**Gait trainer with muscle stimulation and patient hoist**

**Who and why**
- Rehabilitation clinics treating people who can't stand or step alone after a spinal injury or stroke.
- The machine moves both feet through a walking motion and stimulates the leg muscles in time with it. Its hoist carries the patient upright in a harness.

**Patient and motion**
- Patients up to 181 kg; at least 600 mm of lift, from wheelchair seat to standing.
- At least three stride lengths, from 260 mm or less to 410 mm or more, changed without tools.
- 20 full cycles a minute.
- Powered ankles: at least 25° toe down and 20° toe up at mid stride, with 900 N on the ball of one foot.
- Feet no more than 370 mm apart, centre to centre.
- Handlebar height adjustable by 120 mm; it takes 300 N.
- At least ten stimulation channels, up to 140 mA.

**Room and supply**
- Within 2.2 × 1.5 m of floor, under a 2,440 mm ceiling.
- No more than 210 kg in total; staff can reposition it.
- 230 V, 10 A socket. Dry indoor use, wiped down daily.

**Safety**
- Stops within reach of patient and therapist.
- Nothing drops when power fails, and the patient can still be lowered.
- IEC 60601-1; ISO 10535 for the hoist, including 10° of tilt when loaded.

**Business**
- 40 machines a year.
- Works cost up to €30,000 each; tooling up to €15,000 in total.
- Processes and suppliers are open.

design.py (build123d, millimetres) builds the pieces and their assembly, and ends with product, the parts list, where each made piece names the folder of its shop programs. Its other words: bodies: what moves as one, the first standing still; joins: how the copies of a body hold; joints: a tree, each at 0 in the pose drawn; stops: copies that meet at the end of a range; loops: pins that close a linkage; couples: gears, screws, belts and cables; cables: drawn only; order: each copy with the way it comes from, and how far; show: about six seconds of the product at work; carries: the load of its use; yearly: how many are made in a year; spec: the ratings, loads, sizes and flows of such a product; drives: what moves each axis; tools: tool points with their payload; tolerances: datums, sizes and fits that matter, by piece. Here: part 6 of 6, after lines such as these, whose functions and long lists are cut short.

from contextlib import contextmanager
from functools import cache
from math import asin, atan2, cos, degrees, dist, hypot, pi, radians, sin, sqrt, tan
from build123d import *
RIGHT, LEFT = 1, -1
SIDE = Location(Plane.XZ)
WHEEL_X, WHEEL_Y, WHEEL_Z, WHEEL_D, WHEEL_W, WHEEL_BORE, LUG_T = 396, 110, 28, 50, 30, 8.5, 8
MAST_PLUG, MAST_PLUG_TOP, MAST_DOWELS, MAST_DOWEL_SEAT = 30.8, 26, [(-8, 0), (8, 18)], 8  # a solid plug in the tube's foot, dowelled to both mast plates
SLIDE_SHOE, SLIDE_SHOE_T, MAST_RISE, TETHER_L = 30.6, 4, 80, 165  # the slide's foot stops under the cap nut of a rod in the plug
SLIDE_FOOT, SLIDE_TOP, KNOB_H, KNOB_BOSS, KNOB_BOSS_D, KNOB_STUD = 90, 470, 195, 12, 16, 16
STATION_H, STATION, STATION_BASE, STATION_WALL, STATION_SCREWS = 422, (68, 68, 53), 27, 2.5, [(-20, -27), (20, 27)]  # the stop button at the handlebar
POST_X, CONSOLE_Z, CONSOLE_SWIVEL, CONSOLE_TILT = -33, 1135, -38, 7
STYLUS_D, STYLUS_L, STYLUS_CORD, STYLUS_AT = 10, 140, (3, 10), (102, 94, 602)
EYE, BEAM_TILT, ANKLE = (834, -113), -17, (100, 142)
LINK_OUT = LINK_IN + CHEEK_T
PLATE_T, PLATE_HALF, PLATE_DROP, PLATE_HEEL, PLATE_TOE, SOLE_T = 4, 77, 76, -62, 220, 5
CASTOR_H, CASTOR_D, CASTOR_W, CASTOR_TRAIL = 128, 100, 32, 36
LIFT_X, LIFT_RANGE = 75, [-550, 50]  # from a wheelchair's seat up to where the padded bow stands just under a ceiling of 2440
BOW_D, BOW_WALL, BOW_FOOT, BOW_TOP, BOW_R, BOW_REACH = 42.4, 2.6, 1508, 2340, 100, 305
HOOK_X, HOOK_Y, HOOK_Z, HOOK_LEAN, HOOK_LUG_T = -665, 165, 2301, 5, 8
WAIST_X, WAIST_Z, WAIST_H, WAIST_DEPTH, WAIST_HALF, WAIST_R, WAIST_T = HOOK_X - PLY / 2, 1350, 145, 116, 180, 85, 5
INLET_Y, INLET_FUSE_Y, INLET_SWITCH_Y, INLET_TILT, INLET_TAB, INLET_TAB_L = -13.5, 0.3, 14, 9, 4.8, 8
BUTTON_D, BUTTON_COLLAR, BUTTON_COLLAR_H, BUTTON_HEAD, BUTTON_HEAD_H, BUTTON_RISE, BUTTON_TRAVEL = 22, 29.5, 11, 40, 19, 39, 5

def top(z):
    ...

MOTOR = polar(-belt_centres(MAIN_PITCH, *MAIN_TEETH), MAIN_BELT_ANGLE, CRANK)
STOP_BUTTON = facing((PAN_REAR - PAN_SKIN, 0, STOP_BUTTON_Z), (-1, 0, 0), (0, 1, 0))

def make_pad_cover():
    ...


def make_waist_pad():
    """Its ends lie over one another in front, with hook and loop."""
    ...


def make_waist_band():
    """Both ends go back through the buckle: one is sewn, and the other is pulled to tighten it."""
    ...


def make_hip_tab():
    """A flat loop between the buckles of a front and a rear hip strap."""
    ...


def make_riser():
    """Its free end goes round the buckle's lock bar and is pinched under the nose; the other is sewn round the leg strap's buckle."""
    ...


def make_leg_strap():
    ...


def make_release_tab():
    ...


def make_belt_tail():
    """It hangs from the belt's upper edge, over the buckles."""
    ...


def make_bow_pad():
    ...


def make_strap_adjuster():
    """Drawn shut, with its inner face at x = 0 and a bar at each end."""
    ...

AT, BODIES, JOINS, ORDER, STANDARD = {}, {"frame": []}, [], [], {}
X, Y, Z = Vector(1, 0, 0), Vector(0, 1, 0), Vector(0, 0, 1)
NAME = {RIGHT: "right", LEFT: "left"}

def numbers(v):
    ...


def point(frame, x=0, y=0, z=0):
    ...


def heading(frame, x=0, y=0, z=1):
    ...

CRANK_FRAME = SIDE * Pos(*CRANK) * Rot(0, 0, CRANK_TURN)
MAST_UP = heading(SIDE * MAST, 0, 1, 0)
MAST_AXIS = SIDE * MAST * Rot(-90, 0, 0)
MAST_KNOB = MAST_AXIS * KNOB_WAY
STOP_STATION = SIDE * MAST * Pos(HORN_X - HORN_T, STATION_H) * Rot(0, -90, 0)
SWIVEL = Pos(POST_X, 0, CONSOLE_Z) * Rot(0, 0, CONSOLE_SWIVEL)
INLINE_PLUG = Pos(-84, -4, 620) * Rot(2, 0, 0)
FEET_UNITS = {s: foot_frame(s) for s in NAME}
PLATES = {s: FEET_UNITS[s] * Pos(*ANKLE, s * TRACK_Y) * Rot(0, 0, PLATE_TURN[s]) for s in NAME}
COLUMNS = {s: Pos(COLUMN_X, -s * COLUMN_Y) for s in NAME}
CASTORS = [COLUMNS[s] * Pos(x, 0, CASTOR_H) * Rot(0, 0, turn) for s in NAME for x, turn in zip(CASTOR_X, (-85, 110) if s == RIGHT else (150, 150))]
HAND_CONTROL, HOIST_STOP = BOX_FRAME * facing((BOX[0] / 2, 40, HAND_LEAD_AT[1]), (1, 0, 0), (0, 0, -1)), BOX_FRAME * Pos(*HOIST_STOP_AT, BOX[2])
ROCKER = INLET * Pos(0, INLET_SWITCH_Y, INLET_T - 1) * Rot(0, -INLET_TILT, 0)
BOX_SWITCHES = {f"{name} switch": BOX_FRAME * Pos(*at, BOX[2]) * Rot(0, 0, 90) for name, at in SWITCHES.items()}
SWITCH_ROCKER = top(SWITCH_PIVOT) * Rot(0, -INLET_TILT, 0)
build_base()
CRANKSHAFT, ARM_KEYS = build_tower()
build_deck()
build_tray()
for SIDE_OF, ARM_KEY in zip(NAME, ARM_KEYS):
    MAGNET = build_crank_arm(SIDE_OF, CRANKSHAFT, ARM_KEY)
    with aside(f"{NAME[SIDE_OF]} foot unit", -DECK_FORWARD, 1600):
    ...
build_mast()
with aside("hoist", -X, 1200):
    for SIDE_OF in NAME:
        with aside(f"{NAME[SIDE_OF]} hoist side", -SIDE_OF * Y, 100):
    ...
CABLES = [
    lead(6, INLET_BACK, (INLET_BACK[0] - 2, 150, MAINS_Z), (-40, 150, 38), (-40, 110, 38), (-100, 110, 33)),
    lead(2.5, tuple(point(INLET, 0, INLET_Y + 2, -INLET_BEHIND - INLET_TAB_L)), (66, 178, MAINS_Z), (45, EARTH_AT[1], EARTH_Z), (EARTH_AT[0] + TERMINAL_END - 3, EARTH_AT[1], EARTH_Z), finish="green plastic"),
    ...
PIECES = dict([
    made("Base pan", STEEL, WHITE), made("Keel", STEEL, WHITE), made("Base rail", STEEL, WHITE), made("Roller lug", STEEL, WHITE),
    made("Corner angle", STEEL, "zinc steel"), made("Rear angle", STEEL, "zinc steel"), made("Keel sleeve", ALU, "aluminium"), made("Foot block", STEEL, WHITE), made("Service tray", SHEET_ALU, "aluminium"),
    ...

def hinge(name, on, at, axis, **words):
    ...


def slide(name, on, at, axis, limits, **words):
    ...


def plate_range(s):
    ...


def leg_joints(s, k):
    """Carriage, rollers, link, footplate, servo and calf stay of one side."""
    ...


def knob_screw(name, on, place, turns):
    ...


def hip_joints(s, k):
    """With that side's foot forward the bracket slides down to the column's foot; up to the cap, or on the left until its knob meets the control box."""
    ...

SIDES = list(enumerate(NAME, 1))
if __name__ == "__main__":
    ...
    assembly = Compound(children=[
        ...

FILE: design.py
        *[at * make_riser() for at in AT["Riser"]],  # Riser
        *[at * make_release_tab() for at in AT["Release tab"]],  # Release tab
        *[at * make_bow_pad() for at in AT["Bow pad"]],  # Bow pad
        *[at * make_pad_cover() for at in AT["Pad cover"]],  # Pad cover
        *[at * make_waist_pad() for at in AT["Waist pad"]],  # Waist pad
        *[at * make_waist_band() for at in AT["Waist band"]],  # Waist band
        *[at * make_belt_tail() for at in AT["Belt tail"]],  # Belt tail
        *[at * make_strap_adjuster() for at in AT["Strap adjuster"]],  # Strap adjuster
        *[at * make_leg_strap() for at in AT["Leg strap"]],  # Leg strap
        *[at * make_hip_tab() for at in AT["Hip tab"]],  # Hip tab
    ])

product = {
    "name": "Upright stepping trainer with muscle stimulation and hoist",
    "yearly": 40,
    "pieces": PIECES,
    "bodies": BODIES,
    "joins": JOINS,
    "joints": [
        hinge("crank", "frame", CRANK_FRAME.position, Y),
        hinge("motor shaft", "frame", point(SIDE, *MOTOR), Y),
        *[joint for k, s in SIDES for joint in leg_joints(s, k)],
        slide("lift", "frame", point(COLUMNS[RIGHT], LIFT_X, 0, BOW_FOOT), Z, LIFT_RANGE),
        *[joint for k, s in SIDES for joint in hip_joints(s, k)],
        *[hinge(f"{NAME[s]} transport roller", "frame", point(SIDE, WHEEL_X, WHEEL_Z, s * WHEEL_Y), Y) for s in NAME],
        knob_screw("mast knob", "frame", MAST_KNOB, 11),
        slide("mast", "frame", MAST_AXIS.position, MAST_UP, [MAST_PLUG_TOP - SLIDE_FOOT, MAST_RISE], after={"mast knob": 360}, holds_by=["Mast knob-1", "Mast slide-1"]),
        *[slide(name, on, point(at, z=BUTTON_RISE), -heading(at), [0, BUTTON_TRAVEL])
          for name, on, at in (("stop button", "frame", STOP_BUTTON), ("handlebar stop button", "mast", STOP_STATION * top(STATION[2])), ("hoist stop button", "frame", HOIST_STOP))],
        hinge("mains switch", "frame", ROCKER.position, heading(ROCKER, 0, 1, 0), range=[0, 2 * INLET_TILT]),
        *[hinge(name, "frame", (at * SWITCH_ROCKER).position, heading(at, 0, 1, 0), range=[0, 2 * INLET_TILT]) for name, at in BOX_SWITCHES.items()],
        {**hinge("stylus", "console", Vector(STYLUS_AT) + Z * STYLUS_L, Z, slack=True), "type": "ball"},
        {**hinge("console plug", "frame", point(INLINE_PLUG, z=100), Z, slack=True), "type": "ball"},
        hinge("console", "mast", SWIVEL.position, Z, range=[0, -2 * CONSOLE_SWIVEL], holds_by=["Swivel mount base-1", "Swivel mount head-1"]),
        *[joint for k, castor in enumerate(CASTORS, 1) for joint in (hinge(f"castor {k}", "frame", castor.position, Z),
                                                                    hinge(f"castor wheel {k}", f"castor {k}", point(castor, CASTOR_TRAIL, 0, CASTOR_D / 2 - CASTOR_H), heading(castor, 0, 1, 0)))],
    ],
    "stops": [
        *[{"joint": f"{NAME[s]} footplate", "at": end, "between": [f"Ankle pulley-{k}", f"Ankle post-{3 * k}"]} for k, s in SIDES for end in plate_range(s)],
        {"joint": "mast", "at": MAST_PLUG_TOP - SLIDE_FOOT, "between": ["Slide shoe-1", "Mast plug-1"]},
        {"joint": "mast", "at": MAST_RISE, "between": ["Slide shoe-1", "Mast stop nut-1"]},
    ],
    "loops": [{"between": [f"{NAME[s]} link", "crank"], "at": numbers(point(FEET_UNITS[s], *EYE, s * (LINK_OUT - 4))), "axis": [0, 1, 0]} for s in NAME],
    "couples": [
        {"follows": "motor shaft", "drive": "crank", "between": ["Motor pulley-1", "Crank pulley-1"], "belt": "Main belt-1"},
        *[{"follows": f"{NAME[s]} servo shaft", "drive": f"{NAME[s]} footplate", "between": [f"Servo pulley-{k}", f"Ankle pulley-{k}"], "belt": f"Servo belt-{k}"} for k, s in SIDES],
        *[{"follows": f"{NAME[s]} {end} roller", "drive": f"{NAME[s]} carriage", "between": [f"Track roller-{2 * k - 1 + n}", f"Track-{k}"], "friction": True} for k, s in SIDES for n, end in enumerate(("rear", "front"))],
    ],
    "drives": [
        {"joint": "crank", "by": ["Main motor-1", "Main motor shaft-1"], "rated": 45, "peak": 68, "speed": 120, "brake": True},
        *[{"joint": f"{NAME[s]} footplate", "by": [f"Servo-{k}", f"Servo shaft-{k}"], "rated": 120, "peak": 180, "speed": 105, "brake": True} for k, s in SIDES],
        {"joint": "lift", "by": ["Actuator body-1", "Actuator rod-1"], "rated": 4000, "peak": 4000, "speed": 12, "brake": True},  # the force of both actuators, which run in step and whose screws lock themselves; one is named
    ],
    "tools": [{"on": "Riser-1", "at": [HOOK_X, 0, WAIST_Z + WAIST_H], "payload_kg": 181}],
    "carries": [{"on": ["Leg strap-1", "Leg strap-2"], "newtons": 1780}],
    "cables": CABLES,
    "order": ORDER,
    "tolerances": {"together": [["Tower plate", f"{side.title()} mast plate"] for side in NAME.values()]},  # the boss dowels' holes are reamed through both plates, once these are screwed together
    "show": [
        {"move": {"lift": -220}, "seconds": 1},
        {"move": {"lift": 0}, "seconds": 1},
        *[{"move": {"crank": 90 * k, "right footplate": right, "left footplate": left}, "seconds": 0.6, "steady": True}
          for k, (right, left) in enumerate([(2, 10), (24, -16), (27, -12), (0, 0)] * 2, 1)],
    ],
    "spec": {"grams": 167000, "volts": 230, "watts": 1500,
             "loads": [{"on": "Footplate-2", "newtons": 900, "way": [0, 0, -1], "at": numbers(point(PLATES[LEFT], 130, PLATE_T - PLATE_DROP))}]},  # a leg in stance, on the ball of the foot
}
